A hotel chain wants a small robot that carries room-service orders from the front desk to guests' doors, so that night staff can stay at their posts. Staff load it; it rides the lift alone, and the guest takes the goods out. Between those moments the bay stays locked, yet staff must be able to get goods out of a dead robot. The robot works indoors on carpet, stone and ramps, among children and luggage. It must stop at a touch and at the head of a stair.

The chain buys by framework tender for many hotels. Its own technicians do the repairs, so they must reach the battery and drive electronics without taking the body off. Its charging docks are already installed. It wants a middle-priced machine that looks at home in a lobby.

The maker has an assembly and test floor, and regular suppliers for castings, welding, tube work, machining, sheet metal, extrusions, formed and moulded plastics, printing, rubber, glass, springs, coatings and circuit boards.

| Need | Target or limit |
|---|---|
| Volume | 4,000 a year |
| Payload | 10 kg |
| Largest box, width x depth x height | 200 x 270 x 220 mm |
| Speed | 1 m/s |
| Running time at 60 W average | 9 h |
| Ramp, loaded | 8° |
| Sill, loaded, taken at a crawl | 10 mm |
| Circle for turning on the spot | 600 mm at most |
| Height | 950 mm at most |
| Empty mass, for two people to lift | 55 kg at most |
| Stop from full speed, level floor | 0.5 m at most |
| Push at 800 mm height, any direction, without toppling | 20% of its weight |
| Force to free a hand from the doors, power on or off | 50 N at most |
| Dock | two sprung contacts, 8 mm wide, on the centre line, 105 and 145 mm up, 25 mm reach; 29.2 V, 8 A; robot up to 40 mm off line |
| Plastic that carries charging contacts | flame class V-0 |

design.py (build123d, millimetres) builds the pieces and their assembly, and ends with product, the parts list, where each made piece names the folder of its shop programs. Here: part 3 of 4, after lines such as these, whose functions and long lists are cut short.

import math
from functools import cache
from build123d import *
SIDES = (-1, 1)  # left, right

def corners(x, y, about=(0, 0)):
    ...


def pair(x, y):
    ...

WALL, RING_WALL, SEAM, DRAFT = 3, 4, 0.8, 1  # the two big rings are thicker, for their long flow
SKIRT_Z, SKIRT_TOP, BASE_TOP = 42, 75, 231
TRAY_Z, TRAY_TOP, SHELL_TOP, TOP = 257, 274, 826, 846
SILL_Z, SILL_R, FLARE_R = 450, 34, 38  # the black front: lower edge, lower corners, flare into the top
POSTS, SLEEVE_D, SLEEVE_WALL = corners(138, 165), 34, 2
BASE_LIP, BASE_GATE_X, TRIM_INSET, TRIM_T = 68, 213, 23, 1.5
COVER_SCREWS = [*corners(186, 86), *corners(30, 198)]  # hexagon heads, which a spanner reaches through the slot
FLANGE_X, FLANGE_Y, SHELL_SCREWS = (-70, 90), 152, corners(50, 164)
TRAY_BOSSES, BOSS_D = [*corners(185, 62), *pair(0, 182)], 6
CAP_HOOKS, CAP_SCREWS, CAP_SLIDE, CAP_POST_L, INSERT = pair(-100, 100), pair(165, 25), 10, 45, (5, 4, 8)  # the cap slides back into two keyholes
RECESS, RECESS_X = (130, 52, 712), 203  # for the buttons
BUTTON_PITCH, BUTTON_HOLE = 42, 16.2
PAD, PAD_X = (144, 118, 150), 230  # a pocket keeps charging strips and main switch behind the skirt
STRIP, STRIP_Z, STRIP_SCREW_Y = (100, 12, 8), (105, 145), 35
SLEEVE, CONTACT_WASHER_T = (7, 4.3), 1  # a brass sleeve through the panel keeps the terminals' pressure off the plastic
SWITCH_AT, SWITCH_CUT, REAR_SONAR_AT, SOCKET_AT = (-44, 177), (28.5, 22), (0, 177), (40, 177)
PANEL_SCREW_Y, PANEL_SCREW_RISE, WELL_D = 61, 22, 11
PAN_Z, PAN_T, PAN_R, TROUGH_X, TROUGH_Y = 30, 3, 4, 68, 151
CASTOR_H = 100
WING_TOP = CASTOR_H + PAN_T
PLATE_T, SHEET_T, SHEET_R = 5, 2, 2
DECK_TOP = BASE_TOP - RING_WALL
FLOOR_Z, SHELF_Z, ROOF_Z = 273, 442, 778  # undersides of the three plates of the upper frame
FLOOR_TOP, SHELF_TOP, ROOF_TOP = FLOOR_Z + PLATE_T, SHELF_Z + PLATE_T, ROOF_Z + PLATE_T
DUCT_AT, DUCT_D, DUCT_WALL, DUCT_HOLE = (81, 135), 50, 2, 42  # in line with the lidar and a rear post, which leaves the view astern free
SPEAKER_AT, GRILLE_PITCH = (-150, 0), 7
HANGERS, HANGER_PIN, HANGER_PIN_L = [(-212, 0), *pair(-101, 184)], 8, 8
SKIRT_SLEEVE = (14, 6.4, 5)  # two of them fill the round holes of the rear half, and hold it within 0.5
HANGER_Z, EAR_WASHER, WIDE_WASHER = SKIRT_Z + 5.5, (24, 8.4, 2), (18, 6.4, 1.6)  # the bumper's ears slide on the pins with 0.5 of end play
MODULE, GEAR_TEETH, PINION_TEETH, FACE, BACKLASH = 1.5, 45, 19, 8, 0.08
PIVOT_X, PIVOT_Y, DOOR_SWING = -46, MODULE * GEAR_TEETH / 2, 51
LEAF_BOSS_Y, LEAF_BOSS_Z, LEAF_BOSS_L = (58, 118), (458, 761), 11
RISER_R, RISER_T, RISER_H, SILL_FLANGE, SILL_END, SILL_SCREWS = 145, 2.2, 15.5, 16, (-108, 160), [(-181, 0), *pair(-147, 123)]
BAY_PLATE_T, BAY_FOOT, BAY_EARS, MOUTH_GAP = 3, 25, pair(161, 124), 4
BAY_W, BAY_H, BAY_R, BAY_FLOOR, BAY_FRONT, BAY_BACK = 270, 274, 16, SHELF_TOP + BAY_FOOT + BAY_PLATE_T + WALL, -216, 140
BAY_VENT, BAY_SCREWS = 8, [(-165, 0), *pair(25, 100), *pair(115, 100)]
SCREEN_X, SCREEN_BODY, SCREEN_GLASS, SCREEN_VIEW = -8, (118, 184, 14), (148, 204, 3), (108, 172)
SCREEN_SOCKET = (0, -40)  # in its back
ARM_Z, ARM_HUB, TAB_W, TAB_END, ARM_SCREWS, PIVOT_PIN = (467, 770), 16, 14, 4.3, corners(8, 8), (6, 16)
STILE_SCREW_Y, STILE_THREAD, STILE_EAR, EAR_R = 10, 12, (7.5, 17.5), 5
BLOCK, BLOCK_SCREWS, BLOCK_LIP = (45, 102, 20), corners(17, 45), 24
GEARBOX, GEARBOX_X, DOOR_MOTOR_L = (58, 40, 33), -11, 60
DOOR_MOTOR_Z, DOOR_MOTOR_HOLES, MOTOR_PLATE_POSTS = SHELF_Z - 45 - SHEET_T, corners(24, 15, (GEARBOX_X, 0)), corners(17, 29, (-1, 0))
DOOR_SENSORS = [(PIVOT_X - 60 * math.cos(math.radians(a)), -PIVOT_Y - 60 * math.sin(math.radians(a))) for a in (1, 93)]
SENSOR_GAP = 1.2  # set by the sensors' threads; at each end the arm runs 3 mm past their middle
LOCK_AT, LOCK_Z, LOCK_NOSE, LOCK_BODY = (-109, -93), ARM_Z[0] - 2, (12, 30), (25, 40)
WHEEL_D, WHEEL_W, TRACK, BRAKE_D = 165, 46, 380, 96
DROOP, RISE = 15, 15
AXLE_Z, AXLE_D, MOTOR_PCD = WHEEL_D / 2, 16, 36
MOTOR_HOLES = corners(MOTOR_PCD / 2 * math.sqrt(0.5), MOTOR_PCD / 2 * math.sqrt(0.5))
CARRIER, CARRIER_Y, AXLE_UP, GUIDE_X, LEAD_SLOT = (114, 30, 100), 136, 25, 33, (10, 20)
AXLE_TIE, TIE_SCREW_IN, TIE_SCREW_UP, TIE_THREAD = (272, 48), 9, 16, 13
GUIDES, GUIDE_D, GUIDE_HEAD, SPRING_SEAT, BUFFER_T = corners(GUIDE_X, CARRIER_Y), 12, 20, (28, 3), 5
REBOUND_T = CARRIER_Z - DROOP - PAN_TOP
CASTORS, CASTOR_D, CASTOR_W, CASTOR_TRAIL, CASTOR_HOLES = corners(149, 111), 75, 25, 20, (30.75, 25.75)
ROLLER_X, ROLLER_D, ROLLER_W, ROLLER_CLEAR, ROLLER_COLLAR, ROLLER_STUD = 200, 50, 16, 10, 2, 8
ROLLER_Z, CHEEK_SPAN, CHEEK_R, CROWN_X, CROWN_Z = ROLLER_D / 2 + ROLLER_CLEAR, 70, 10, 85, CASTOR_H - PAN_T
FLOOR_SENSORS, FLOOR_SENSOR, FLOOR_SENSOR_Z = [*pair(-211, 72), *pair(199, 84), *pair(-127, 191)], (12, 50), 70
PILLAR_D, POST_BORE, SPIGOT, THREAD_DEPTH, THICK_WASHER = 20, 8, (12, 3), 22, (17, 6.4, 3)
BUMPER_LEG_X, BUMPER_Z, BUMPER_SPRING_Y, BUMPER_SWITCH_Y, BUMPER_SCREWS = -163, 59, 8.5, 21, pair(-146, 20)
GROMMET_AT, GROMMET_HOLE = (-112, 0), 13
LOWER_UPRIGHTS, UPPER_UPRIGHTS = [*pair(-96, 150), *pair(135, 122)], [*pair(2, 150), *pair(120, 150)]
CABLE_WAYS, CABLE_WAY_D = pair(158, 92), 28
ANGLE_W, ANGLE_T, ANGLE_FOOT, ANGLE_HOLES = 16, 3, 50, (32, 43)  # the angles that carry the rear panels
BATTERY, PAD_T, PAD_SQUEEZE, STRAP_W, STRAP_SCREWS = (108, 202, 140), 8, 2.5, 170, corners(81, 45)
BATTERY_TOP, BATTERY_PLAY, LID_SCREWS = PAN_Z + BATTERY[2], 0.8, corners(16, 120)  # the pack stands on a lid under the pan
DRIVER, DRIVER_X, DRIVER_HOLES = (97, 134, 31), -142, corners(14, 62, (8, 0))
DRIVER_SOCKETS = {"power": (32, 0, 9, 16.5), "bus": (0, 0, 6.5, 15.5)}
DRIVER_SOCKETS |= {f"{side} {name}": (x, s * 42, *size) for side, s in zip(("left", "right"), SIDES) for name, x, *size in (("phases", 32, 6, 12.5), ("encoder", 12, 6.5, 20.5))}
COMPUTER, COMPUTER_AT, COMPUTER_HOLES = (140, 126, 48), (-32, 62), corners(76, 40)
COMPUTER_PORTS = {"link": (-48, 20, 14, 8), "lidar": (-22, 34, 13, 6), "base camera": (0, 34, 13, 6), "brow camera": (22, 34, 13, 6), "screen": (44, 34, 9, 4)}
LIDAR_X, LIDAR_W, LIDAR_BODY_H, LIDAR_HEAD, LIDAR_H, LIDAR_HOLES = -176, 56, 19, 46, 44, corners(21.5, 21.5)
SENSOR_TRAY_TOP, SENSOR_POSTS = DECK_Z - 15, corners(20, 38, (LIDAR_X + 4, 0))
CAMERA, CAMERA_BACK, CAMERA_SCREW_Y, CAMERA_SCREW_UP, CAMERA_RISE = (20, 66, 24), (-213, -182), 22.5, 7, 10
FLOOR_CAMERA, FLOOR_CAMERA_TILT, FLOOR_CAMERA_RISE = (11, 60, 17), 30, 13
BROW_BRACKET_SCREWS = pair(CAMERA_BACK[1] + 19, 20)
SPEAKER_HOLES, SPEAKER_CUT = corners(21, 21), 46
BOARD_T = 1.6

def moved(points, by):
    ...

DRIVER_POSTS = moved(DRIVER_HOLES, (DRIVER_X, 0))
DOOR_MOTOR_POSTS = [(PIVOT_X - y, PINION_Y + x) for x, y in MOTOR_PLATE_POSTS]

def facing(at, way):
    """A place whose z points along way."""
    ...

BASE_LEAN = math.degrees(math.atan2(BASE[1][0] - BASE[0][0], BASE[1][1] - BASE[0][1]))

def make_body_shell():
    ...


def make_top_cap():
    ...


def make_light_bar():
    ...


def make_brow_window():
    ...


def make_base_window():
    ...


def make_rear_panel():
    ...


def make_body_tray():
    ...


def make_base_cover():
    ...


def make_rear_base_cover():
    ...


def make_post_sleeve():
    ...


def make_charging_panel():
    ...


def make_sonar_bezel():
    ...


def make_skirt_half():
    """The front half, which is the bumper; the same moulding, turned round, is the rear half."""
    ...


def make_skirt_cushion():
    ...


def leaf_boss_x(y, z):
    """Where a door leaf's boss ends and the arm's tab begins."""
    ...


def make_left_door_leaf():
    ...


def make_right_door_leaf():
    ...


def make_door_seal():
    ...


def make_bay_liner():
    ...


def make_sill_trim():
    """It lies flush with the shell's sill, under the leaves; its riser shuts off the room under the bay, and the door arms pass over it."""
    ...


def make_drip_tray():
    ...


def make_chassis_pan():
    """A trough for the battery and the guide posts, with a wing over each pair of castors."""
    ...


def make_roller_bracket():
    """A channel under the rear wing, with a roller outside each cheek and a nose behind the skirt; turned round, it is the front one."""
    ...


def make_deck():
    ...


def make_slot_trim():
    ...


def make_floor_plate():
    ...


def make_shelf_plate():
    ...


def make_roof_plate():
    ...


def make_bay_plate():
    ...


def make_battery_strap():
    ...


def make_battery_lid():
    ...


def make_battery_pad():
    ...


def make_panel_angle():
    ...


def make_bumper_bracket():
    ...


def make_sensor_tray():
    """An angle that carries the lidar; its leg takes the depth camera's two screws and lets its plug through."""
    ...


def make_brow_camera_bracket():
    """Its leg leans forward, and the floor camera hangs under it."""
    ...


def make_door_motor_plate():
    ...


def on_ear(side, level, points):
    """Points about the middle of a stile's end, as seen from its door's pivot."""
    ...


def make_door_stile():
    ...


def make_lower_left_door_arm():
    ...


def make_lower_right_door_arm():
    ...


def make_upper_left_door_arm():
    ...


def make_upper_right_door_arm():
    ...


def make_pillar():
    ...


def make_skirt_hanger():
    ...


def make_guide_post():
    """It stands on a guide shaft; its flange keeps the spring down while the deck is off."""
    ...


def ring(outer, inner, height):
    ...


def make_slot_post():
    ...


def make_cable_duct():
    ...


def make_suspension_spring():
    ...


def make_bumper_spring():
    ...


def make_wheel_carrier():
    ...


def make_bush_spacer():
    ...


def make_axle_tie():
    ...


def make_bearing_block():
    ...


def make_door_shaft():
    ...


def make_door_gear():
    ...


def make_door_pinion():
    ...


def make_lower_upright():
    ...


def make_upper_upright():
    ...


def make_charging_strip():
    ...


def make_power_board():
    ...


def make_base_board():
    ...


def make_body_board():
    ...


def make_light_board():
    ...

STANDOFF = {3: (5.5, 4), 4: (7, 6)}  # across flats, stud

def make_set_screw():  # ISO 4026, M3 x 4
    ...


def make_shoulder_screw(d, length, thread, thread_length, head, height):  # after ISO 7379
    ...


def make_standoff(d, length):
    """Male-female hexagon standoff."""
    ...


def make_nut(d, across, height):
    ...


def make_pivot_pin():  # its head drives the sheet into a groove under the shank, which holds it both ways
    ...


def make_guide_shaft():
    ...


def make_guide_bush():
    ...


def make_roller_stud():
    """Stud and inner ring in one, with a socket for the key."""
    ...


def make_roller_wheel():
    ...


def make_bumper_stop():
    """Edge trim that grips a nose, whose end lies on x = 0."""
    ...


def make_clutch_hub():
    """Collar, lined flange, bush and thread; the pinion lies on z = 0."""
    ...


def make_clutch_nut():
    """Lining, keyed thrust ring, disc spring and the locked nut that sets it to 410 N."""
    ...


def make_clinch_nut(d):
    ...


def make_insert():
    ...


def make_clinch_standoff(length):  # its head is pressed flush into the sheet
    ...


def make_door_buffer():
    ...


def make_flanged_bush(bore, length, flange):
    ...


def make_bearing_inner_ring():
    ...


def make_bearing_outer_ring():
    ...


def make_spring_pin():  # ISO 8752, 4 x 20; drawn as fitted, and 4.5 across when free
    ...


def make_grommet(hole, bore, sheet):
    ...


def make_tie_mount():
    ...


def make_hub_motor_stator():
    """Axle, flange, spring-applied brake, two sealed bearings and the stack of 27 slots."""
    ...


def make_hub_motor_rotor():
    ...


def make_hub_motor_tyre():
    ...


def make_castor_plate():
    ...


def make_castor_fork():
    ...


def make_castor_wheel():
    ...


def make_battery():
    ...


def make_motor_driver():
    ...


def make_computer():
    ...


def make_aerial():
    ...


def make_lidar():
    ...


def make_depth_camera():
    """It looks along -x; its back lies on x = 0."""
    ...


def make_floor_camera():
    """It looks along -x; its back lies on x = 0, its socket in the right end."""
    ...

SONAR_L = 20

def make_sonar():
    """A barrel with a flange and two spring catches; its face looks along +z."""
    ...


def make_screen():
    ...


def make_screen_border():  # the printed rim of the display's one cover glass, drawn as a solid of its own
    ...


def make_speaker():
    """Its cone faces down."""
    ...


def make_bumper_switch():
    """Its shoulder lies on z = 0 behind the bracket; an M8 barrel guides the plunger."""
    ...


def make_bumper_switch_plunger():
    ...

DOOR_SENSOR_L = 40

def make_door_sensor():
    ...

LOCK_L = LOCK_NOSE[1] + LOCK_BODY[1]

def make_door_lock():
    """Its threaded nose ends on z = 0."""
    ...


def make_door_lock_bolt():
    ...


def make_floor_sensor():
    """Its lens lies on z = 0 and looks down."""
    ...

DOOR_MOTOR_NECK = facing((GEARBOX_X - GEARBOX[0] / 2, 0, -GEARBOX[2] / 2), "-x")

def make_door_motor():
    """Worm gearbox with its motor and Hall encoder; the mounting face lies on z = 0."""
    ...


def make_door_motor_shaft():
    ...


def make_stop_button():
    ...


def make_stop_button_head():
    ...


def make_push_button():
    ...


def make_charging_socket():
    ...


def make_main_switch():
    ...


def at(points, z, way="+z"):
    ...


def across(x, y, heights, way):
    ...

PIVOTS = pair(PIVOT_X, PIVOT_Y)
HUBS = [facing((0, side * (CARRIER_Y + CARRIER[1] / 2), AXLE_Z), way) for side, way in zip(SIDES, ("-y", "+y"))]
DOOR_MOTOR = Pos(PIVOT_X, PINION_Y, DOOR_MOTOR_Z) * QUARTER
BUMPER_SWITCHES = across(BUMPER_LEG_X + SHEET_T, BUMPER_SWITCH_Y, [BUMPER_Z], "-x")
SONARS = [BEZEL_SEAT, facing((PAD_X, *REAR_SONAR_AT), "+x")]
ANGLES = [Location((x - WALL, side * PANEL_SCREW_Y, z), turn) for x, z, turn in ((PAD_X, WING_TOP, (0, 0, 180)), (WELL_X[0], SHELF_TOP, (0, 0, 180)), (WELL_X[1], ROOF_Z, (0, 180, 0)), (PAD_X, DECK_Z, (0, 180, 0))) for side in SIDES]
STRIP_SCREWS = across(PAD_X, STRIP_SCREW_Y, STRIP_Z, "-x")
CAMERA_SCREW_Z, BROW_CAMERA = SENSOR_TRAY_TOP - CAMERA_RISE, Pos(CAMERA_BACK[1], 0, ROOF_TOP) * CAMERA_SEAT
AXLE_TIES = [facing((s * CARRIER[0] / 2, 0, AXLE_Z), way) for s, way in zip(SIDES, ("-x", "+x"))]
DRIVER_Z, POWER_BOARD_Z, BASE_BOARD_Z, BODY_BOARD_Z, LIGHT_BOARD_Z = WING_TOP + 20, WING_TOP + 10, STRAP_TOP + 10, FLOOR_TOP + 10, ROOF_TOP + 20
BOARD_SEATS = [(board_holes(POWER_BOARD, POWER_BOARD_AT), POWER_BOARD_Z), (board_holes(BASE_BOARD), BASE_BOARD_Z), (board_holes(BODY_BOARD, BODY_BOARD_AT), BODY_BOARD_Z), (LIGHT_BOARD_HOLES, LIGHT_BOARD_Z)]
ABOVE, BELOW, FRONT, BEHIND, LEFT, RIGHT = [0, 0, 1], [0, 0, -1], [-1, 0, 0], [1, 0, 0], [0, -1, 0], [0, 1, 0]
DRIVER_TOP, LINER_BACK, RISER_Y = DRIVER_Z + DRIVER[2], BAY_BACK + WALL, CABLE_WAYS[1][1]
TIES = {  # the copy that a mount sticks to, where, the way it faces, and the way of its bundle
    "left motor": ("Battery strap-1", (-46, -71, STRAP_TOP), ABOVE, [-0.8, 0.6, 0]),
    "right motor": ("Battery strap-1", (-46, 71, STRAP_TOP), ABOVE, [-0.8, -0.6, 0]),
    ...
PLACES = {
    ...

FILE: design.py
    "Hub screw": [hub * facing((x, y, -CARRIER[1]), "-z") for hub in HUBS for x, y in MOTOR_HOLES],
    "Tie screw": [tie * place for tie in AXLE_TIES for place in at(corners(TIE_SCREW_UP, CARRIER_Y - TIE_SCREW_IN), PAN_T)],
    "Lid screw": at(LID_SCREWS, PAN_Z - PAN_T, "-z"),
    "Deck screw": at(GUIDES, DECK_TOP),
    "Frame bolt": at(POSTS, FLOOR_TOP + THICK_WASHER[2]),
    "Upright screw": at(LOWER_UPRIGHTS, FLOOR_Z, "-z") + at(LOWER_UPRIGHTS, SHELF_TOP) + at(UPPER_UPRIGHTS, SHELF_Z, "-z") + at(UPPER_UPRIGHTS, ROOF_TOP),
    "Strap screw": at(STRAP_SCREWS, WING_TOP + SHEET_T),
    "Bracket screw": at(BUMPER_SCREWS, WING_TOP),
    "Angle screw": [place * Pos(x, 0, ANGLE_T) for place in ANGLES for x in ANGLE_HOLES],
    "Panel screw": [place * facing((-WALL, 0, PANEL_SCREW_RISE), "-x") for place in ANGLES],
    "Strip screw": [place * Pos(0, 0, WALL + CONTACT_WASHER_T) for place in STRIP_SCREWS],
    "Shell screw": at(SHELL_SCREWS, SHELL_TOP),
    "Computer screw": at(moved(COMPUTER_HOLES, COMPUTER_AT), FLOOR_TOP + 2),
    "Motor plate screw": at(DOOR_MOTOR_POSTS, DOOR_MOTOR_Z, "-z"),
    "Cover screw": at(COVER_SCREWS, BASE_TOP + TRIM_T),
    "Block screw": at(moved(BLOCK_SCREWS, (PIVOT_X, 0)), SHELF_Z - BLOCK[2], "-z"),
    "Board screw": [place for points, z in BOARD_SEATS for place in at(points, z + BOARD_T)],
    "Driver screw": at(DRIVER_POSTS, DRIVER_Z + 2),
    "Sensor screw": at(moved(LIDAR_HOLES, (LIDAR_X, 0)) + SENSOR_POSTS, SENSOR_TRAY_TOP - SHEET_T, "-z"),
    "Camera screw": across(CAMERA_BACK[0] + SHEET_T, CAMERA_SCREW_Y, [CAMERA_SCREW_Z], "+x") + [BROW_CAMERA * place for place in across(SHEET_T, CAMERA_SCREW_Y, [0], "+x")] + at(BROW_BRACKET_SCREWS, ROOF_TOP + SHEET_T),
    "Speaker screw": at(moved(SPEAKER_HOLES, SPEAKER_AT), FLOOR_TOP + 2),
    "Door motor screw": [DOOR_MOTOR * place for place in at(DOOR_MOTOR_HOLES, SHEET_T)],
    "Arm screw": at([p for pivot in PIVOTS for p in moved(ARM_SCREWS, pivot)], ARM_Z[0] + SHEET_T),
    "Stile screw": [place for s, pivot in zip(SIDES, PIVOTS) for level, way in enumerate(("-z", "+z")) for place in at(moved(on_ear(s, level, pair(0, STILE_SCREW_Y)), pivot), ARM_Z[level] + level * SHEET_T, way)],
    "Bay screw": at(BAY_EARS, BAY_FLOOR - WALL),
    "Sill screw": at(SILL_SCREWS, SILL_Z),
    "Liner screw": at(BAY_SCREWS, BAY_FLOOR),
    "Cap screw": at(CAP_SCREWS, ROOF_Z, "-z"),
    "Tray screw": at(TRAY_BOSSES, FLOOR_TOP),
    "Leaf screw": [facing((leaf_boss_x(y, z) + SHEET_T, s * y, z), "+x") for s in SIDES for z in LEAF_BOSS_Z for y in LEAF_BOSS_Y],
}


def copies(name, *numbers):
    """The names of a piece's copies: all of them, or those numbered."""
    return [f"{name}-{k}" for k in numbers or range(1, len(PLACES[name]) + 1)]


def mounts_on(copy, way=None):
    return [f"Tie mount-{k}" for k, tie in enumerate(TIES.values(), 1) if tie[0] == copy and way in (None, tie[2])]


# ======== Order of assembly
# Service: the charging panel opens fuses, power board and the battery's plug. Four screws in the slot free each base cover, which draws
# off level and opens driver, base board, lidar, camera and all their plugs. On a stand, the battery drops out under its lid, and its
# well then opens the hub motors' screws; rollers, castors and bumper come off from below. The rear panel opens computer, body board
# and the cap's two screws; the cap slides forward and lifts off with the screen, which opens the shell's screws.
# It also opens the door lock's release knob, by which goods come out of a dead robot.


def put(names, way=None, travel=30):
    names = names if isinstance(names, list) else [names] if names[0] == "@" else copies(names)
    return {"put": names, "from": way, "travel": travel} if way else {"put": names}


def group(name, *steps):
    return {"group": name, "steps": [step for step in steps if step.get("put", True)]}

def wheel_module(k, name, outside, inside):
    return group(
        name,
        put(copies("Wheel carrier", k)),
        put(copies("Guide bush", k, k + 2), ABOVE, 110),
        put(copies("Bush spacer", k, k + 2), ABOVE, 80),
        put(copies("Guide bush", k + 4, k + 6), ABOVE),
        put([f"Hub motor {part}-{k}" for part in ("stator", "rotor", "tyre")], outside, 40),
        put(copies("Hub screw", *range(4 * k - 3, 4 * k + 1)), inside, 45),
    )


def guide_module(k):
    """Each guide is pushed down through its spring and bushes with 59 N, and screwed to the pan."""
    guide = group(f"guide {k}", put(copies("Guide post", k)), put(copies("Guide shaft", k), BELOW), put(copies("Bump washer", k), BELOW, 160))
    return [guide, put(f"@guide {k}", ABOVE, 200), put(copies("Post screw", k + 4), BELOW)]


def door_frame(k, side):
    """Arms and stile are screwed up on a jig that holds both pivots in line and the tabs square."""
    return group(
        f"{side} door frame",
        put(f"Lower {side} door arm"),
        put(copies("Door stile", k), ABOVE),
        put(copies("Stile screw", 4 * k - 3, 4 * k - 2), BELOW),
        group(f"{side} arm", put(f"Upper {side} door arm"), put(copies("Pivot pin", k), BELOW)),
        put(f"@{side} arm", ABOVE),
        put(copies("Stile screw", 4 * k - 1, 4 * k), ABOVE),
    )


def door_module(k, side):
    return group(
        f"{side} door",
        put(f"{side.title()} door leaf"),
        put(copies("Door seal", k), BEHIND),
        door_frame(k, side),
        put(f"@{side} door frame", BEHIND),
        put(copies("Leaf screw", *range(4 * k - 3, 4 * k + 1)), BEHIND, 15),
    )


def panel_angles(way, *numbers):
    """Each angle has its nut pressed in before it is fitted."""
    return [step for k in numbers for step in (group(f"angle {k}", put(copies("Panel angle", k)), put(copies("Angle nut", k), FRONT)), put(f"@angle {k}", way, 70))]


SONAR_AXIS = [-math.cos(math.radians(BASE_LEAN)), 0, math.sin(math.radians(BASE_LEAN))]
CAMERA_AXIS = [-math.cos(math.radians(FLOOR_CAMERA_TILT)), 0, -math.sin(math.radians(FLOOR_CAMERA_TILT))]
ORDER = [
    put("Chassis pan"),
    put(copies("Clinch nut") + copies("Pan nut", 1, 2, 3, 4), ABOVE),
    put(copies("Pan nut", *range(5, 13)), BELOW),
    put("Grommet", ABOVE),
    put("Pillar", ABOVE),
    put(copies("Post screw", 1, 2, 3, 4), BELOW),
    put("Floor sensor", ABOVE, 60),
    put(copies("Sensor nut", *range(1, 7)), BELOW, 40),
    put("Roller bracket", BELOW),
    put("Crown screw", BELOW, 90),
    *[put([f"Roller stud-{k}", f"Roller wheel-{k}"], way) for k, way in enumerate(2 * (LEFT, RIGHT), 1)],
    *[put(copies("Roller nut", k, k + 2), way, 15) for k, way in ((1, RIGHT), (2, LEFT))],
    *[put(copies("Bumper stop", k, k + 1), way) for k, way in ((1, FRONT), (3, BEHIND))],
    group(
        "bumper bracket",
        put("Bumper bracket"),
        put("Bracket nut", BELOW),
        put("Spring guide", BEHIND),
        *[put([f"Bumper switch-{k}", f"Bumper switch plunger-{k}"], BEHIND, 40) for k in (1, 2)],
        put(copies("Switch nut", 1, 2), FRONT, 40),
        put("Bumper spring", FRONT),
    ),
    put("@bumper bracket", BELOW, 80),
    put("Bracket screw", ABOVE),
    *[put([f"Castor {part}-{k}" for part in ("plate", "fork", "wheel")], BELOW, 80) for k in (1, 2, 3, 4)],
    put("Castor screw", BELOW, 110),
    put("Skirt hanger", BELOW),
    put(copies("Post screw", *range(9, 15)), ABOVE),
    put(copies("Driver standoff") + copies("Board standoff", 1, 2, 3, 4) + mounts_on("Chassis pan-1"), ABOVE),
    *panel_angles(ABOVE, 1, 2),
    put(copies("Angle screw", 1, 2, 3, 4), ABOVE),
    put("Rebound washer", ABOVE),
    wheel_module(1, "left wheel", LEFT, RIGHT),
    wheel_module(2, "right wheel", RIGHT, LEFT),
    group(  # screwed up on a jig with four pins in the bushes
        "axle",
        put(copies("Axle tie", 1)),
        *[put(f"@{side} wheel", BEHIND, 150) for side in ("left", "right")],
        put(copies("Tie screw", 1, 2, 3, 4), FRONT),
        put(copies("Axle tie", 2), BEHIND),
        put(copies("Tie screw", 5, 6, 7, 8), BEHIND),
    ),
    put("@axle", ABOVE, 240),
    put("Suspension spring", ABOVE, 130),
    *[step for k in (1, 2, 3, 4) for step in guide_module(k)],
    group("strap", put("Battery strap"), put("Strap standoff", BELOW), put("Battery pad", BELOW, 90), *[put(mounts_on("Battery strap-1", way), way) for way in (ABOVE, FRONT, BEHIND)]),
    put("@strap", ABOVE, 130),
    put("Strap screw", ABOVE),
    put(["Motor driver-1", "Power board-1", "Base board-1"], ABOVE, 120),
    put(mounts_on("Motor driver-1"), ABOVE),
    put(copies("Driver screw") + copies("Board screw", *range(1, 9)), ABOVE),
    group(
        "deck",
        put("Deck"),
        put(copies("Duct grommet", 1), ABOVE),
        put(copies("Sensor standoff") + mounts_on("Deck-1"), BELOW),
        *panel_angles(BELOW, 7, 8),
        put(copies("Angle screw", 13, 14, 15, 16), BELOW),
        put("Sensor tray", BELOW),
        put(copies("Sensor screw", 5, 6, 7, 8), BELOW),
        put("Lidar", ABOVE, 50),
        put(copies("Sensor screw", 1, 2, 3, 4), BELOW),
        put("Depth camera", FRONT),
        put(copies("Camera screw", 1, 2), BEHIND, 10),
    ),
    put("@deck", ABOVE, 80),
    put("Deck screw", ABOVE),
    group(
        "base cover",
        put("Base cover"),
        put("Base window", BEHIND),
        put("Sonar bezel", SONAR_AXIS),
        put(["Sonar-1"], SONAR_AXIS),
    ),
    put("@base cover", FRONT, 260),
    put("Rear base cover", BEHIND, 260),
    put("Slot trim", ABOVE, 40),
    put("Cover screw", ABOVE),
    group("bumper", put(copies("Skirt half", 1)), put(copies("Skirt cushion", 1), FRONT, 260)),
    put("@bumper", BELOW, 90),
    put(copies("Bumper washer", 1, 2, 3), BELOW),
    put(copies("Bumper screw", 1, 2, 3), BELOW),
    group("rear skirt", put(copies("Skirt half", 2)), put(copies("Skirt cushion", 2), BEHIND, 260)),
    put("@rear skirt", BELOW, 90),
    put("Skirt sleeve", BELOW),
    put(copies("Skirt washer") + copies("Bumper washer", 4), BELOW),
    put(copies("Skirt screw") + copies("Bumper screw", 4), BELOW),
    put(copies("Slot post") + copies("Post sleeve") + ["Cable duct-1"], ABOVE, 50),
    group(
        "floor",
        put("Floor plate"),
        put(copies("Duct grommet", 2), ABOVE),
        put("Lower upright", ABOVE),
        put(copies("Upright screw", 1, 2, 3, 4), BELOW),
        put("Body tray", BELOW),
        put("Tray screw", ABOVE),
    ),
    put("@floor", ABOVE, 40),
    put("Frame washer", ABOVE),
    put("Frame bolt", ABOVE, 80),
    put(["Computer-1", *copies("Aerial")], ABOVE, 160),
    put(["Speaker-1", *copies("Board standoff", 5, 6, 7, 8), *mounts_on("Floor plate-1")], ABOVE),
    put("Body board", ABOVE),
    put(copies("Computer screw") + copies("Speaker screw") + copies("Board screw", 9, 10, 11, 12), ABOVE),
    group(
        "bearing block",
        put("Bearing block"),
        *[put([f"Bearing inner ring-{k}", f"Bearing outer ring-{k}"], ABOVE) for k in (1, 2, 3, 4)],
    ),
    group(
        "door drive",
        put(["Door motor-1", "Door motor shaft-1"]),
        put("Door motor plate", ABOVE),
        put("Door motor screw", ABOVE),
        group("clutch", put("Clutch hub"), put("Door pinion", ABOVE), put("Clutch nut", ABOVE)),
        put("@clutch", ABOVE),
        put("Pinion screw", RIGHT, 10),
    ),
    group(
        "shelf",
        put("Shelf plate"),
        put(copies("Riser grommet", 1, 2), ABOVE),
        put("@bearing block", BELOW),
        put("Block screw", BELOW),
        put("Door shaft", ABOVE, 70),
        *[step for k in (1, 2) for step in (put(copies("Door gear", k), BELOW), put(copies("Gear pin", k), FRONT))],
        put("Door sensor", BELOW, 40),
        put(copies("Switch nut", 3, 4), BELOW),
        group("lock", put(["Door lock-1", "Door lock bolt-1"]), put(copies("Sensor nut", 7), ABOVE, 40)),
        put("@lock", BELOW, 40),
        put("Motor standoff", BELOW),
        put("@door drive", BELOW),
        put("Motor plate screw", BELOW),  # tightened with the plate slid in its holes until the pinion has its backlash
        put("Sill trim", ABOVE),
        put(copies("Sill screw") + copies("Ear standoff") + copies("Buffer standoff"), ABOVE),
        put(copies("Upper upright") + copies("Door buffer"), ABOVE),
        put(copies("Upright screw", 9, 10, 11, 12), BELOW),
    ),
    put("@shelf", ABOVE, 90),
    put(copies("Upright screw", 5, 6, 7, 8), ABOVE),
    door_module(1, "left"),
    put("@left door", ABOVE, 350),
    door_module(2, "right"),
    put("@right door", ABOVE, 350),
    put("Arm screw", ABOVE, 20),
    group(
        "bay",
        put("Bay liner"),
        put("Liner screw", ABOVE, 20),
        put("Bay plate", BELOW),
        put("Bay standoff", BELOW),
        put("Drip tray", ABOVE, 20),
        put(mounts_on("Bay liner-1"), BEHIND),
    ),
    put("@bay", BEHIND, 440),
    put("Bay screw", ABOVE),
    *panel_angles(BEHIND, 3, 4),
    put(copies("Angle screw", 5, 6, 7, 8), ABOVE),
    group(
        "roof",
        put("Roof plate"),
        put(copies("Riser grommet", 3, 4), ABOVE),
        put("Pivot bush", ABOVE),
        *panel_angles(BELOW, 5, 6),
        put(copies("Angle screw", 9, 10, 11, 12), BELOW),
        put("Brow camera bracket", ABOVE),
        put(copies("Camera screw", 5, 6), ABOVE),
        put("Floor camera", CAMERA_AXIS),
        put(copies("Camera screw", 3, 4), [-v for v in CAMERA_AXIS], 10),
        put(copies("Light standoff") + copies("Shell standoff") + mounts_on("Roof plate-1"), ABOVE),
        put("Light board", ABOVE),
        put(copies("Board screw", 13, 14, 15, 16), ABOVE),
    ),
    put("@roof", ABOVE, 50),
    put(copies("Upright screw", 13, 14, 15, 16), ABOVE),
    put("Body shell", ABOVE, 600),
    put("Shell screw", ABOVE),
    group(
        "cap",
        put("Top cap"),
        put("Cap insert", BELOW),
        put("Light bar", BEHIND, 20),
        put("Brow window", BEHIND, 20),
        put("Cap standoff", BELOW),
        put("Keyhole screw", BELOW),
        put(["Screen-1", "Screen border-1"], ABOVE),
    ),
    {"put": ["@cap"], "path": [[-CAP_SLIDE, 0, 0], [0, 0, 90]]},
    put("Cap screw", BELOW),
    group(
        "rear panel",
        put("Rear panel"),
        put(["Stop button-1", "Stop button head-1"], BEHIND, 45),
        put("Push button", BEHIND, 45),
        put(copies("Button nut", 1, 2, 3), FRONT, 40),
    ),
    put("@rear panel", BEHIND, 80),
    put(copies("Panel screw", 3, 4, 5, 6), BEHIND),
    put("Battery", BELOW, 160),
    put("Battery lid", BELOW),
    put("Lid screw", BELOW),
    group(
        "charging panel",
        put("Charging panel"),
        put("Charging strip", BEHIND),
        put("Contact sleeve", FRONT),
        put("Contact washer", FRONT),
        put("Strip screw", FRONT),  # two of them go in through their ring terminals, with the panel held at the robot
        put(["Main switch-1", "Sonar-2", "Charging socket-1"], BEHIND, 40),
        put(copies("Button nut", 4), FRONT, 40),
    ),
    put("@charging panel", BEHIND, 60),
    put(copies("Panel screw", 1, 2, 7, 8), BEHIND),
]

# ======== What moves


def running_gear():
    """Bodies, joints and stops of the sprung axle with its two wheels, the bumper's switches, the four castors and the four rollers."""
    bodies = {"axle": [copy for name in ("Wheel carrier", "Axle tie", "Tie screw", "Hub motor stator", "Guide bush", "Bush spacer", "Hub screw") for copy in copies(name)]}
    joints = [{"name": "suspension", "type": "slide", "on": "frame", "moves": "axle", "at": [GUIDE_X, CARRIER_Y, AXLE_Z], "axis": ABOVE, "range": [-DROOP, RISE]}]
    stops = [{"joint": "suspension", "at": RISE, "between": ["Guide bush-5", "Bump washer-1"]}, {"joint": "suspension", "at": -DROOP, "between": ["Wheel carrier-1", "Rebound washer-1"]}]
    for k, (side, y) in enumerate(zip(("left", "right"), SIDES), 1):
        bodies[f"{side} wheel"] = [f"Hub motor rotor-{k}", f"Hub motor tyre-{k}"]
        joints.append({"name": f"{side} wheel", "type": "hinge", "on": "axle", "moves": f"{side} wheel", "at": [0, y * TRACK / 2, AXLE_Z], "axis": LEFT})
        bodies[f"{side} plunger"] = [f"Bumper switch plunger-{k}"]
        joints.append({"name": f"{side} plunger", "type": "slide", "on": "frame", "moves": f"{side} plunger", "at": [BUMPER_LEG_X, y * BUMPER_SWITCH_Y, BUMPER_Z], "axis": BEHIND, "range": [0, 8]})
    for k, (x, y) in enumerate(CASTORS, 1):
        bodies[f"castor fork {k}"], bodies[f"castor wheel {k}"] = [f"Castor fork-{k}"], [f"Castor wheel-{k}"]
        joints.append({"name": f"castor swivel {k}", "type": "hinge", "on": "frame", "moves": f"castor fork {k}", "at": [x, y, CASTOR_H], "axis": ABOVE})
        joints.append({"name": f"castor wheel {k}", "type": "hinge", "on": f"castor fork {k}", "moves": f"castor wheel {k}", "at": [x + CASTOR_TRAIL, y, CASTOR_D / 2], "axis": LEFT})
    for k, (x, y) in enumerate(corners(ROLLER_X, CHEEK_SPAN / 2 + PAN_T + ROLLER_COLLAR + ROLLER_W / 2), 1):
        bodies[f"roller {k}"] = [f"Roller wheel-{k}"]
        joints.append({"name": f"roller {k}", "type": "hinge", "on": "frame", "moves": f"roller {k}", "at": [x, y, ROLLER_Z], "axis": LEFT})
    return bodies, joints, stops


def swivels(angle):
    return {f"castor swivel {k}": angle for k in (1, 2, 3, 4)}


def door_body(k, side):
    singles = [f"{name}-{k}" for name in ("Door seal", "Door stile", "Door shaft", "Door gear", "Gear pin", "Pivot pin")]
    screws = [f"{name}-{n}" for name in ("Arm screw", "Leaf screw", "Stile screw") for n in range(4 * k - 3, 4 * k + 1)]
    return [f"{side.title()} door leaf-1", f"Lower {side} door arm-1", f"Upper {side} door arm-1", *singles, *copies("Bearing inner ring", 2 * k - 1, 2 * k), *screws]


GEAR_BODIES, GEAR_JOINTS, GEAR_STOPS = running_gear()
DOOR_RATIO = GEAR_TEETH / PINION_TEETH

# ======== Names and threads of bought units

HUB_MOTOR = "brushless hub motor 6.5 inch, 24 V, 5 N m, 180 rpm, with Hall sensors, 4096-count encoder and spring-applied brake 6 N m"
CASTOR = "swivel castor, plate 77 x 67 for M6, 75 x 25 polyurethane, trail 20, 75 kg"
ROLLER = "stud roller 50 x 16, polyamide on a sealed ball bearing, M8 x 10 with thread lock, 60 kg"
CLUTCH = "friction torque limiter 25 mm, 1 to 5 N m, set to 2.4, bore 8 with flat, bush 14, with two linings, disc spring and locked nut"
WORM_MOTOR = "worm gear motor with Hall encoder, 12 V 10 rpm, 3.5 N m, 58 x 40, shaft 8 mm"
DOOR_LOCK = "locking solenoid 25 x 40, 12 V 3 W, full duty, nose M12 x 1, sprung bolt 6 for 600 N across, stroke 5, with position sensor, latching release knob and leads"
TOUCH_SCREEN = "touch display 8 inch, 1280 x 800, USB-C 5 V 4 W, with taped cover glass"
PLUNGER_SWITCH = "plunger switch M8, 1 NC, trips within 0.8 mm, 8 mm stroke, with leads"
STOP_BUTTON = "emergency stop button 16 mm, 30 mm low head, twist release, 2 NC"
PITCH = {3: 0.5, 4: 0.7, 5: 0.8, 6: 1, 8: 1, 12: 1}


def threaded(d, pitch, start, end, male=True):
    return [{"male": male, "d": d, "pitch": pitch, "from": [0, 0, start], "to": [0, 0, end]}]


def tapped(d, mouths, run):
    return [{"male": False, "d": d, "pitch": PITCH[d], "from": list(mouth), "to": [a + b for a, b in zip(mouth, run)]} for mouth in mouths]


def standoff(d, length):
    flats, stud = STANDOFF[d]
    threads = threaded(d, PITCH[d], 0, -stud) + threaded(d, PITCH[d], length, length - 2 * d - 1, False)
    return {"bought": f"male-female hexagon standoff M{d} x {length} + {stud}, {flats} across flats, steel", "material": "zinc steel", "finish": "zinc steel", "grams": round(0.0068 * flats**2 * length, 1), "threads": threads}


# ======== Wiring
# Rails
#   25.6 V (20 to 29.2), 14 A, 25 A for seconds: battery, 25 A fuse, shunt, main switch; all on the power board but the switch
#   25.6 V drives, 12 A, 22 A for seconds: through a 30 A relay, whose coil the stop button feeds, and a 20 A fuse to the motor driver
#     a second relay on the stop button charges the driver's capacitors first; with both open the driver is dead
#   29.2 V charge, 8 A: strips, 10 A fuse, diodes, to the battery's side of the main switch; 3 A from the socket, by a fuse and diode of its own
#   25.6 V brakes, 1.2 A: through the brake relay and a 2 A fuse; for the release button, by another 2 A fuse straight from the battery
#   12 V, 4 A: converter on the power board between two 5 A fuses; computer, body board, base board, floor sensors, light bar
#     the power button starts it and the base board keeps it on; it goes off, with all relays, at that board's word or at 22 V
#   12 V door, 1.05 A: from the body board through the stop button to the door's bridge and lock
#   5 V and 3.3 V: made on the base board (sonars, logic) and the body board (amplifier, logic)
#   5 V by USB from the computer: lidar, both cameras, screen
# Hub motors, with Hall sensors and encoders: motor driver, by their own leads. Their brakes: power board, by a branch of those leads.
#   The driver slows the wheels; springs close the brakes at rest and a second after a stop. The release button lifts them by "Head" and
#   "Trunk" with no controller between: also with the stop pressed, the main switch off, the main fuse blown, or after a low pack's shutdown
# Motor driver and sonars: base board, RS485, by "Driver bus" and the two sonar leads; bumper switches: base board, by "Bumper"
# Floor sensors: base board, by their own leads; a drop or a broken lead stops the robot
# Door motor and its encoder, door lock and its sensor, door sensors, speaker: body board, by their own leads
# Stop button: one contact cuts the door drive and opens the driver's stop input, and a second later the relay, by "Head", "Trunk", "Base link" and "Driver bus"
# Its other contact, the power button and the light bar: body board, by "Head"
# The lock is drawn for as long as the doors aren't shut; the worm then holds them, and a hand moves them through the torque limiter. There is no fan.

COLOURS = ("red", "black", "orange", "yellow", "green", "blue", "white", "grey")


def header(board, ref, **more):
    return {"board": f"{board} board-1", "ref": ref, **more}


def end(copy, by, point, out, row=RIGHT, **more):
    return {"on": copy, "by": by, "at": [round(v, 2) for v in point], "out": out, "row": row, **more}


def driver_socket(name, by):
    x, y, *_ = DRIVER_SOCKETS[name]
    return end("Motor driver-1", by, (DRIVER_X + x, y, DRIVER_TOP), ABOVE, keyed="by the lead's length")


def computer_port(name, by, **more):
    y, z, *_ = COMPUTER_PORTS[name]
    return end("Computer-1", by, (COMPUTER_AT[0] + COMPUTER[0] / 2, COMPUTER_AT[1] + y, FLOOR_TOP + z), BEHIND, **more)


def button_tabs(copy, y, tabs):
    x, z = RECESS_X - 30, RECESS[2]
    return end(copy, "flag", (x, y, z), FRONT, pins={str(k): [x, y + dy, z + dz] for k, (dz, dy) in enumerate(tabs, 1)})


def ties(bundle, *names, **more):
    return {name: {"tie": f"Tie mount-{list(TIES).index(name) + 1}", "at": [p + (5.2 + bundle / 2) * n for p, n in zip(*TIES[name][1:3])], "along": TIES[name][3], **more} for name in names}


def wires(a, b, nets, size, amps, first=1, colours=COLOURS):
    """Wires from a's pins, beginning at first, to b's pins in their order."""
    return [[net, f"{a}.{first + k}", f"{b}.{k + 1}", f"{size} {'black' if net == 'GND' else colours[(first + k - 1) % len(colours)].replace('black', 'brown')}", amps] for k, net in enumerate(nets.split())]


def lead(name, after, a, b, way, nets, size, amps, cover=None, holds=None, colours=COLOURS):
    """A harness with two ends."""
    run = ["a", *way, "b"]
    return {"name": name, "after": after, "ends": {"a": a, "b": b}, "holds": holds or {}, "runs": [{"via": run, "cover": cover} if cover else run], "wires": wires("a", "b", nets, size, amps, colours=colours)}


def motor_lead(k, side):
    s, tie, aft = SIDES[k - 1], f"{side} motor", f"{side} brake"
    return {
        "name": f"{side.title()} motor",
        "after": "Driver screw-1",
        "ends": {
            "motor": end(f"Hub motor stator-{k}", "lead", (0, s * CARRIER_Y, AXLE_Z + AXLE_D / 2), ABOVE, pitch=0.5),
            "phases": driver_socket(f"{side} phases", "MR30"),
            "encoder": driver_socket(f"{side} encoder", "JST XH 7"),
            "brake": header("Power", f"J{k + 7}", keyed="both sockets are alike"),
        },
        "holds": {**ties(7, tie), **ties(2.5, aft)},
        "runs": [
            {"via": ["motor", 175, [0, s * 141, 155], [-4, s * 126, 188], [-22, s * 93, 190], tie], "cover": "sleeve"},
            [tie, 95, [-95, s * 55, 188], "phases"],
            [tie, 120, [-115, s * 65, 185], "encoder"],
            {"via": [tie, 150, [-62, s * 68, 200], [0, s * 68, 202], aft, 110, [95, s * 76, 170], "brake"], "cover": "twisted"},
        ],
        "wires": wires("motor", "phases", "U V W", "AWG18 silicone", 5, colours=COLOURS[3:6])
        + wires("motor", "encoder", "+5V GND HALL_U HALL_V HALL_W ENC_A ENC_B", "AWG28 flex", 0.05, 4, COLOURS[5:] + COLOURS[:5])
        + wires("motor", "brake", "BRAKE GND", "AWG26 flex", 0.6, 11),
    }


def floor_lead(k, x, y):
    tie, sensor = f"floor {k}", end(f"Floor sensor-{k}", "lead", (x, y, FLOOR_SENSOR_Z + FLOOR_SENSOR[1]), ABOVE)
    first, via, second = ((180, (125, 100, 124), 115), (165, (110, 100, 122), 115), (100, (112, 160, 135), 185))[(k - 1) // 2]
    low, high = ([math.copysign(a, x), math.copysign(b, y), z] for a, b, z in (via, (55, 48, 208)))
    plug = header("Base", f"J{k + 5}", keyed="by the lead's length")
    return lead(f"Floor sensor {k}", BASE_WIRED, sensor, plug, [first, low, tie, second, high], f"+12V_FLOOR GND FLOOR_{k}", "AWG26", 0.03, "grey sleeve", ties(3.5, tie))


def usb(a, b, amps):
    return {"kind": "USB cable", "d": 3.5, "from": a, "to": b, "amps": amps}


RED, SONAR_NETS, BASE_WIRED, BODY_WIRED, HEAD_WIRED = ("red",), "+5V_SONAR GND DRIVE_A DRIVE_B", "Driver screw-1", "Computer screw-1", "Upright screw-13"
HARNESSES = [
    motor_lead(1, "left"),
    motor_lead(2, "right"),
    lead("Battery", "Lid screw-1", end("Battery-1", "lead", (40, -93, BATTERY_TOP), ABOVE, BEHIND), header("Power", "J1"), [150, [76, -85, 203]], "GND BAT", "AWG12 silicone", 14, colours=RED),
    lead("Main switch", BASE_WIRED, header("Power", "J2", keyed="by the lead's length"), end("Main switch-1", "spade 6.3", (PAD_X - 26, *SWITCH_AT), FRONT, pitch=10), [165, [150, -44, 190]], "PACK VSYS", "AWG12 silicone", 14, colours=RED),
    lead("Drive power", BASE_WIRED, header("Power", "J3", keyed="by the lead's length"), driver_socket("power", "XT60"), [120, [85, -30, 180], "drive", 55, "drive front", 130, [-95, -15, 198]], "GND DRIVE", "AWG12 silicone", 12, "twisted", ties(9, "drive", "drive front"), RED),
    {
        "name": "Charging",
        "after": BASE_WIRED,
        "ends": {
            "board": header("Power", "J4"),
            "minus": end("Strip screw-2", "ring M4", (PAD_X - WALL - CONTACT_WASHER_T, STRIP_SCREW_Y, STRIP_Z[0]), ABOVE, FRONT),
            "plus": end("Strip screw-3", "ring M4", (PAD_X - WALL - CONTACT_WASHER_T, -STRIP_SCREW_Y, STRIP_Z[1]), RIGHT, FRONT),
        },
        "runs": [["board", 125, [195, 38, 168], "minus"], ["board", 135, [190, 5, 165], [208, 8, 140], "plus"]],
        "wires": [["GND", "board.1", "minus.1", "AWG16 silicone black", 8], ["STRIP", "board.2", "plus.1", "AWG16 silicone red", 8]],
    },
    lead("Charging socket", BASE_WIRED, header("Power", "J7", keyed="by the lead's length"), end("Charging socket-1", "flag", (PAD_X - 30, *SOCKET_AT), FRONT, pitch=7), [150, [150, 20, 175]], "GND SOCKET", "AWG18 silicone", 3, colours=RED),
    lead("Base link", BASE_WIRED, header("Power", "J6", keyed="wired one to one, so that either end fits"), header("Base", "J1", keyed="as the other end"), [130, [122, 66, 146], [85, 28, 135], "link", 80, [60, 14, 209]], "+12V_BASE>+12V GND +3V3 AMPS VOLTS RUN LINK_A LINK_B KEEP UNBRAKE", "AWG26", 0.3, "twisted", ties(3.5, "link")),
    lead("Driver bus", BASE_WIRED, header("Base", "J2"), driver_socket("bus", "JST XH 5"), [150, [-65, -4, 212], [-130, -16, 190]], "DRIVE_A DRIVE_B COMMON ENABLE +5V_SONAR", "AWG26", 0.05, "twisted", colours=COLOURS[3:]),
    lead("Front sonar", BASE_WIRED, header("Base", "J3"), end("Sonar-1", "JST PH 4", (SONARS[0] * Pos(0, 0, -SONAR_L)).position, [-v for v in SONAR_AXIS]), [130, [-65, 19, 208], "front sonar", 205, [-180, 35, 175], [-195, 80, 160], [-203, 45, 142]], SONAR_NETS, "AWG26", 0.05, "twisted", ties(3.2, "front sonar")),
    lead("Rear sonar", BASE_WIRED, header("Base", "J4"), end("Sonar-2", "JST PH 4", (PAD_X - SONAR_L, *REAR_SONAR_AT), FRONT), [115, "rear sonar", 150, [172, -20, 210], [170, 25, 195]], SONAR_NETS, "AWG26", 0.05, "twisted", ties(3.2, "rear sonar", after="Deck screw-1")),
    *[floor_lead(k, x, y) for k, (x, y) in enumerate(FLOOR_SENSORS, 1)],
    {
        "name": "Bumper",
        "after": BASE_WIRED,
        "ends": {"board": header("Base", "J5", fitted_in_place=True), **{name: end(f"Bumper switch-{k + 1}", "lead", (BUMPER_SWITCHES[k] * Pos(0, 0, -20)).position, BEHIND) for k, name in enumerate(("left", "right"))}},
        "holds": {**ties(4, "bumper"), "fork": {"at": [*GROMMET_AT, 80], "along": BELOW}},
        "runs": [{"via": ["board", 90, [-62, -18, 206], "bumper", 105, [-80, -12, 118], [-105, -2, 115], [*GROMMET_AT, WING_TOP], "fork"], "cover": "sleeve"}, ["fork", 55, "left"], ["fork", 55, "right"]],
        "wires": wires("board", "left", "LEFT GND", "AWG26", 0.01, colours=COLOURS[3:]) + wires("board", "right", "RIGHT GND", "AWG26", 0.01, 3),
    },
    {
        "name": "Base sensors",
        "after": "Deck screw-1",
        "ends": {
            "lidar": end("Lidar-1", "USB-C", (LIDAR_X + LIDAR_W / 2, 0, SENSOR_TRAY_TOP + 7), BEHIND),
            "camera": end("Depth camera-1", "USB-C", (CAMERA_BACK[0], 0, CAMERA_SCREW_Z), BEHIND),
            "port 1": computer_port("lidar", "USB-A", after=BODY_WIRED),
            "port 2": computer_port("base camera", "USB-A", after=BODY_WIRED),
        },
        "holds": {**ties(7, "deck front", "deck rear"), "fork": {"at": [DUCT_AT[0] - 7, DUCT_AT[1], FLOOR_TOP], "along": ABOVE}},
        "runs": [["lidar", 85, "deck front"], ["camera", 145, [-140, 12, 197], "deck front"], ["deck front", 130, "deck rear", 150, [68, 108, 200], [74, 135, 222], "fork"], ["fork", 150, [92, 112, 297], [108, 62, 303], "port 1"], ["fork", 130, [88, 115, 298], [104, 80, 303], "port 2"]],
        "cables": [usb("port 1", "lidar", 0.4), usb("port 2", "camera", 0.4)],
    },
    {
        **lead("Trunk", BODY_WIRED, header("Power", "J5"), header("Body", "J1"), [115, [174, 68, 190], "trunk low", 245, [108, 122, 202], [89, 136, 225], [89, 136, 275], [108, 108, 300], "trunk high", 130, [130, -35, 290], "trunk", 95, [78, -72, 326]], "", "", 0, "braid", ties(7, "trunk low", "trunk high", "trunk")),
        "wires": [[net, f"a.{k}", f"b.{k}", size, amps] for k, (net, size, amps) in enumerate((("GND", "AWG20 black", 2), ("STOP", "AWG24 yellow", 0.12), ("+12V_TRUNK>+12V", "AWG18 red", 4), ("LINK_A", "AWG24 white", 0.05), ("LINK_B", "AWG24 grey", 0.05), ("GND", "AWG20 black", 2), ("WAKE", "AWG24 green", 0.01), ("LIFT", "AWG24 blue", 1.2), ("RESERVE", "AWG24 orange", 1.2)), 1)],
    },
    {
        **lead("Computer", BODY_WIRED, header("Body", "J2"), computer_port("link", "Micro-Fit 2x4"), [125, [62, -28, 330], [78, 5, 305]], "", "", 0, "twisted"),
        "wires": [[net, f"a.{k}", f"b.{k}", size, amps] for k, (net, size, amps) in enumerate((("+12V", "AWG20 red", 2.5), ("POWER", "AWG26 green", 0.01), ("AUDIO", "AWG26 blue", 0.01), ("LINK_A", "AWG26 white", 0.05), ("GND", "AWG20 black", 2.5), ("GND", "AWG26 black", 0.05), ("AUDIO_RETURN", "AWG26 brown", 0.01), ("LINK_B", "AWG26 grey", 0.05)), 1)],
    },
    lead("Speaker", BODY_WIRED, header("Body", "J8"), end("Speaker-1", "solder", (SPEAKER_AT[0] + 23, -8, FLOOR_TOP + 10), LEFT, BEHIND, pitch=2.5), [125, [-50, -118, 312], "speaker", 75], "SPEAKER_P SPEAKER_N", "AWG24", 0.5, "twisted", ties(3, "speaker")),
    lead("Door motor", "@shelf", header("Body", "J3"), end("Door motor-1", "lead", (DOOR_MOTOR * DOOR_MOTOR_NECK * Pos(0, 0, DOOR_MOTOR_L)).position, LEFT, BEHIND), [135, [-35, -60, 355]], "MOTOR_1 MOTOR_2 +3V3 GND ENC_A ENC_B", "AWG24", 0.8, "twisted"),
    lead("Door lock", "@shelf", header("Body", "J9"), end("Door lock-1", "lead", (LOCK_AT[0] + LOCK_BODY[0] / 2, LOCK_AT[1], LOCK_Z - LOCK_L + 6), BEHIND), [145], "VM LOCK BOLT GND", "AWG24", 0.25, "twisted"),
    *[
        lead(f"Door {state.lower()} sensor", "@shelf", header("Body", ref), end(f"Door sensor-{k + 1}", "lead", (*DOOR_SENSORS[k], ARM_Z[0] - SENSOR_GAP - DOOR_SENSOR_L), BELOW), [length], f"+12V_AUX GND {state}", "AWG26", 0.02, "grey sleeve")
        for k, (state, ref, length) in enumerate((("SHUT", "J4", 165), ("OPEN", "J5", 137)))
    ],
    {
        "name": "Head",
        "after": HEAD_WIRED,
        "ends": {
            "buttons": header("Body", "J6"),
            "dimmer": header("Body", "J7"),
            "lamps": header("Light", "J1"),
            "stop": button_tabs("Stop button-1", 0, corners(3.5, 3.5)),
            "power": button_tabs("Push button-1", -BUTTON_PITCH, pair(0, 3.5)),
            "release": button_tabs("Push button-2", BUTTON_PITCH, pair(0, 3.5)),
        },
        "holds": {"join": {"at": [85, -100, 335], "along": [0.8, 0, 0.6]}, **ties(6.5, "left low", "left high", "panel"), **ties(3, "left top", "left roof", "left middle", "light")},
        "runs": [
            ["buttons", 50, "join"],
            ["dimmer", 60, "join"],
            {"via": ["join", 211, [*CABLE_WAYS[0], SHELF_Z - 10], "left low", 116, "left high"], "cover": "braid"},
            ["left high", 70, "panel"],
            ["panel", 120, [152, -15, 675], [152, -50, 690], "power"],
            ["panel", 125, [152, 15, 680], "stop"],
            ["panel", 150, [152, 55, 680], "release"],
            {"via": ["left high", 102, "left top", 140, [*CABLE_WAYS[0], ROOF_TOP], "left roof", 135, "left middle", 76, "light", 100, [-155, -30, 825], "lamps"], "cover": "twisted"},
        ],
        "wires": wires("buttons", "stop", "+12V_STOP STOP HALT GND", "AWG24", 1.2) + wires("buttons", "power", "WAKE GND", "AWG24", 0.01, 5) + wires("buttons", "release", "RESERVE LIFT", "AWG24", 1.2, 7) + wires("dimmer", "lamps", "+12V_AUX>+12V RED GREEN BLUE", "AWG26", 0.16),
    },
    {
        "name": "Head sensors",
        "after": HEAD_WIRED,
        "ends": {
            "port 3": computer_port("brow camera", "USB-A"),
            "port 4": computer_port("screen", "USB-C"),
            "camera": end("Floor camera-1", "USB-C", (BROW_CAMERA * Pos(-FLOOR_CAMERA[0] / 2, FLOOR_CAMERA[1] / 2)).position, RIGHT, [CAMERA_AXIS[2], 0, -CAMERA_AXIS[0]], exit=BEHIND),
            "screen": end("Screen-1", "USB-C", (SCREEN_X + SCREEN_SOCKET[0], SCREEN_SOCKET[1], TOP - SCREEN_BODY[2]), BELOW, BEHIND, exit=RIGHT),
        },
        "holds": {"join": {"at": [125, RISER_Y, 335], "along": [0.8, 0, 0.6]}, **ties(7, "right low", "right high", "right top", "right roof"), **ties(3.5, "brow")},
        "runs": [
            ["port 3", 75, "join"],
            ["port 4", 80, "join"],
            ["join", 186, [*CABLE_WAYS[1], SHELF_Z - 10], "right low", 116, "right high", 102, "right top", 165, [*CABLE_WAYS[1], ROOF_Z], [132, RISER_Y, 805], "right roof"],
            ["right roof", 138, "brow", 150, "camera"],
            ["right roof", 260, [-20, 100, 805], [-35, 30, 812], "screen"],
        ],
        "cables": [usb("port 3", "camera", 0.4), usb("port 4", "screen", 0.8)],
    },
]


def placed(name, piece):
    return [place * piece for place in PLACES[name]]


if __name__ == "__main__":
    assembly = Compound(children=[
        *placed("Chassis pan", make_chassis_pan()),  # Chassis pan
        *placed("Body shell", make_body_shell()),  # Body shell
        *placed("Top cap", make_top_cap()),  # Top cap
        *placed("Light bar", make_light_bar()),  # Light bar
        *placed("Brow window", make_brow_window()),  # Brow window
        *placed("Base window", make_base_window()),  # Base window
        *placed("Rear panel", make_rear_panel()),  # Rear panel
        *placed("Body tray", make_body_tray()),  # Body tray
        *placed("Base cover", make_base_cover()),  # Base cover
        *placed("Rear base cover", make_rear_base_cover()),  # Rear base cover
        *placed("Post sleeve", make_post_sleeve()),  # Post sleeve
        *placed("Charging panel", make_charging_panel()),  # Charging panel
        *placed("Sonar bezel", make_sonar_bezel()),  # Sonar bezel
        *placed("Skirt half", make_skirt_half()),  # Skirt half
        *placed("Slot trim", make_slot_trim()),  # Slot trim
        *placed("Left door leaf", make_left_door_leaf()),  # Left door leaf
        *placed("Right door leaf", make_right_door_leaf()),  # Right door leaf
        *placed("Door seal", make_door_seal()),  # Door seal
        *placed("Sill trim", make_sill_trim()),  # Sill trim
        *placed("Bay liner", make_bay_liner()),  # Bay liner
        *placed("Drip tray", make_drip_tray()),  # Drip tray
        *placed("Deck", make_deck()),  # Deck
        *placed("Floor plate", make_floor_plate()),  # Floor plate
        *placed("Shelf plate", make_shelf_plate()),  # Shelf plate
        *placed("Roof plate", make_roof_plate()),  # Roof plate
        *placed("Bay plate", make_bay_plate()),  # Bay plate
        *placed("Pillar", make_pillar()),  # Pillar
        *placed("Skirt hanger", make_skirt_hanger()),  # Skirt hanger
        *placed("Guide post", make_guide_post()),  # Guide post
        *placed("Slot post", make_slot_post()),  # Slot post
        *placed("Cable duct", make_cable_duct()),  # Cable duct
        *placed("Lower upright", make_lower_upright()),  # Lower upright
        *placed("Upper upright", make_upper_upright()),  # Upper upright
        *placed("Wheel carrier", make_wheel_carrier()),  # Wheel carrier
        *placed("Bush spacer", make_bush_spacer()),  # Bush spacer
        *placed("Axle tie", make_axle_tie()),  # Axle tie
        *placed("Suspension spring", make_suspension_spring()),  # Suspension spring
        *placed("Bumper spring", make_bumper_spring()),  # Bumper spring
        *placed("Battery strap", make_battery_strap()),  # Battery strap
        *placed("Battery lid", make_battery_lid()),  # Battery lid
        *placed("Battery pad", make_battery_pad()),  # Battery pad
        *placed("Panel angle", make_panel_angle()),  # Panel angle
        *placed("Roller bracket", make_roller_bracket()),  # Roller bracket
        *placed("Bumper bracket", make_bumper_bracket()),  # Bumper bracket
        *placed("Sensor tray", make_sensor_tray()),  # Sensor tray
        *placed("Brow camera bracket", make_brow_camera_bracket()),  # Brow camera bracket
        *placed("Door motor plate", make_door_motor_plate()),  # Door motor plate
        *placed("Lower left door arm", make_lower_left_door_arm()),  # Lower left door arm
        *placed("Lower right door arm", make_lower_right_door_arm()),  # Lower right door arm
        *placed("Upper left door arm", make_upper_left_door_arm()),  # Upper left door arm
        *placed("Upper right door arm", make_upper_right_door_arm()),  # Upper right door arm
        *placed("Door stile", make_door_stile()),  # Door stile
        *placed("Bearing block", make_bearing_block()),  # Bearing block
        *placed("Door shaft", make_door_shaft()),  # Door shaft
        *placed("Door gear", make_door_gear()),  # Door gear
        *placed("Door pinion", make_door_pinion()),  # Door pinion

        *placed("Charging strip", make_charging_strip()),  # Charging strip
        *placed("Power board", make_power_board()),  # Power board
        *placed("Base board", make_base_board()),  # Base board
        *placed("Body board", make_body_board()),  # Body board
        *placed("Light board", make_light_board()),  # Light board
        *placed("Hub motor stator", make_hub_motor_stator()),  # Hub motor stator
        *placed("Hub motor rotor", make_hub_motor_rotor()),  # Hub motor rotor
        *placed("Hub motor tyre", make_hub_motor_tyre()),  # Hub motor tyre
        *placed("Castor plate", make_castor_plate()),  # Castor plate
        *placed("Castor fork", make_castor_fork()),  # Castor fork
        *placed("Castor wheel", make_castor_wheel()),  # Castor wheel
        *placed("Roller stud", make_roller_stud()),  # Roller stud
        *placed("Roller wheel", make_roller_wheel()),  # Roller wheel
        *placed("Roller nut", make_nut(ROLLER_STUD, 13, 6.8)),  # Roller nut
        *placed("Bumper stop", make_bumper_stop()),  # Bumper stop
        *placed("Skirt cushion", make_skirt_cushion()),  # Skirt cushion
        *placed("Guide shaft", make_guide_shaft()),  # Guide shaft
        *placed("Guide bush", make_guide_bush()),  # Guide bush
        *placed("Bump washer", ring(19, GUIDE_D - 0.5, BUFFER_T)),  # Bump washer
        *placed("Rebound washer", ring(22, GUIDE_D - 0.5, REBOUND_T)),  # Rebound washer
        *placed("Pivot bush", make_flanged_bush(6, 6, 12)),  # Pivot bush
        *placed("Bearing inner ring", make_bearing_inner_ring()),  # Bearing inner ring
        *placed("Bearing outer ring", make_bearing_outer_ring()),  # Bearing outer ring
        *placed("Door motor", make_door_motor()),  # Door motor
        *placed("Door motor shaft", make_door_motor_shaft()),  # Door motor shaft
        *placed("Clutch hub", make_clutch_hub()),  # Clutch hub
        *placed("Clutch nut", make_clutch_nut()),  # Clutch nut
        *placed("Door sensor", make_door_sensor()),  # Door sensor
        *placed("Door lock", make_door_lock()),  # Door lock
        *placed("Door lock bolt", make_door_lock_bolt()),  # Door lock bolt
        *placed("Floor sensor", make_floor_sensor()),  # Floor sensor
        *placed("Battery", make_battery()),  # Battery
        *placed("Motor driver", make_motor_driver()),  # Motor driver
        *placed("Computer", make_computer()),  # Computer
        *placed("Aerial", make_aerial()),  # Aerial
        *placed("Lidar", make_lidar()),  # Lidar
        *placed("Depth camera", make_depth_camera()),  # Depth camera
        *placed("Floor camera", make_floor_camera()),  # Floor camera
        *placed("Sonar", make_sonar()),  # Sonar
        *placed("Screen", make_screen()),  # Screen
        *placed("Screen border", make_screen_border()),  # Screen border
        *placed("Speaker", make_speaker()),  # Speaker
        *placed("Bumper switch", make_bumper_switch()),  # Bumper switch
        *placed("Bumper switch plunger", make_bumper_switch_plunger()),  # Bumper switch plunger
        *placed("Stop button", make_stop_button()),  # Stop button
        *placed("Stop button head", make_stop_button_head()),  # Stop button head
        *placed("Push button", make_push_button()),  # Push button
        *placed("Charging socket", make_charging_socket()),  # Charging socket
        *placed("Button nut", make_nut(16, 19, 3)),  # Button nut
        *placed("Main switch", make_main_switch()),  # Main switch
        *placed("Grommet", make_grommet(GROMMET_HOLE, 8, PAN_T)),  # Grommet
        *placed("Riser grommet", make_grommet(CABLE_WAY_D, 23, PLATE_T)),  # Riser grommet
        *placed("Tie mount", make_tie_mount()),  # Tie mount
        *placed("Pivot pin", make_pivot_pin()),  # Pivot pin
        *placed("Keyhole screw", make_shoulder_screw(5, 6, 4, 8, 9, 2.5)),  # Keyhole screw
        *placed("Bumper screw", make_shoulder_screw(HANGER_PIN, HANGER_PIN_L, 6, 10, 14, 4)),  # Bumper screw
        *placed("Gear pin", make_spring_pin()),  # Gear pin
        *placed("Pinion screw", make_set_screw()),  # Pinion screw
        *placed("Clinch nut", make_clinch_nut(6)),  # Clinch nut
        *placed("Pan nut", make_clinch_nut(4)),  # Pan nut
        *placed("Bracket nut", make_clinch_nut(4)),  # Bracket nut
        *placed("Angle nut", make_clinch_nut(4)),  # Angle nut
        *placed("Spring guide", make_clinch_standoff(16)),  # Spring guide
        *placed("Strap standoff", make_clinch_standoff(12)),  # Strap standoff
        *placed("Bumper washer", ring(*EAR_WASHER)),  # Bumper washer
        *placed("Contact sleeve", ring(*SLEEVE, WALL)),  # Contact sleeve
        *placed("Contact washer", ring(12, 4.3, CONTACT_WASHER_T)),  # Contact washer
        *placed("Door buffer", make_door_buffer()),  # Door buffer
        *placed("Duct grommet", make_grommet(DUCT_HOLE, 36, PLATE_T)),  # Duct grommet
        *placed("Cap insert", make_insert()),  # Cap insert
        *placed("Sensor nut", make_nut(12, 17, 4)),  # Sensor nut
        *placed("Switch nut", make_nut(8, 13, 4)),  # Switch nut
        *placed("Skirt sleeve", ring(*SKIRT_SLEEVE)),  # Skirt sleeve
        *placed("Skirt washer", ring(*WIDE_WASHER)),  # Skirt washer
        *placed("Frame washer", ring(*THICK_WASHER)),  # Frame washer
        *placed("Driver standoff", make_standoff(3, 20)),  # Driver standoff
        *placed("Board standoff", make_standoff(3, 10)),  # Board standoff
        *placed("Sensor standoff", make_standoff(3, 15)),  # Sensor standoff
        *placed("Motor standoff", make_standoff(4, 45)),  # Motor standoff
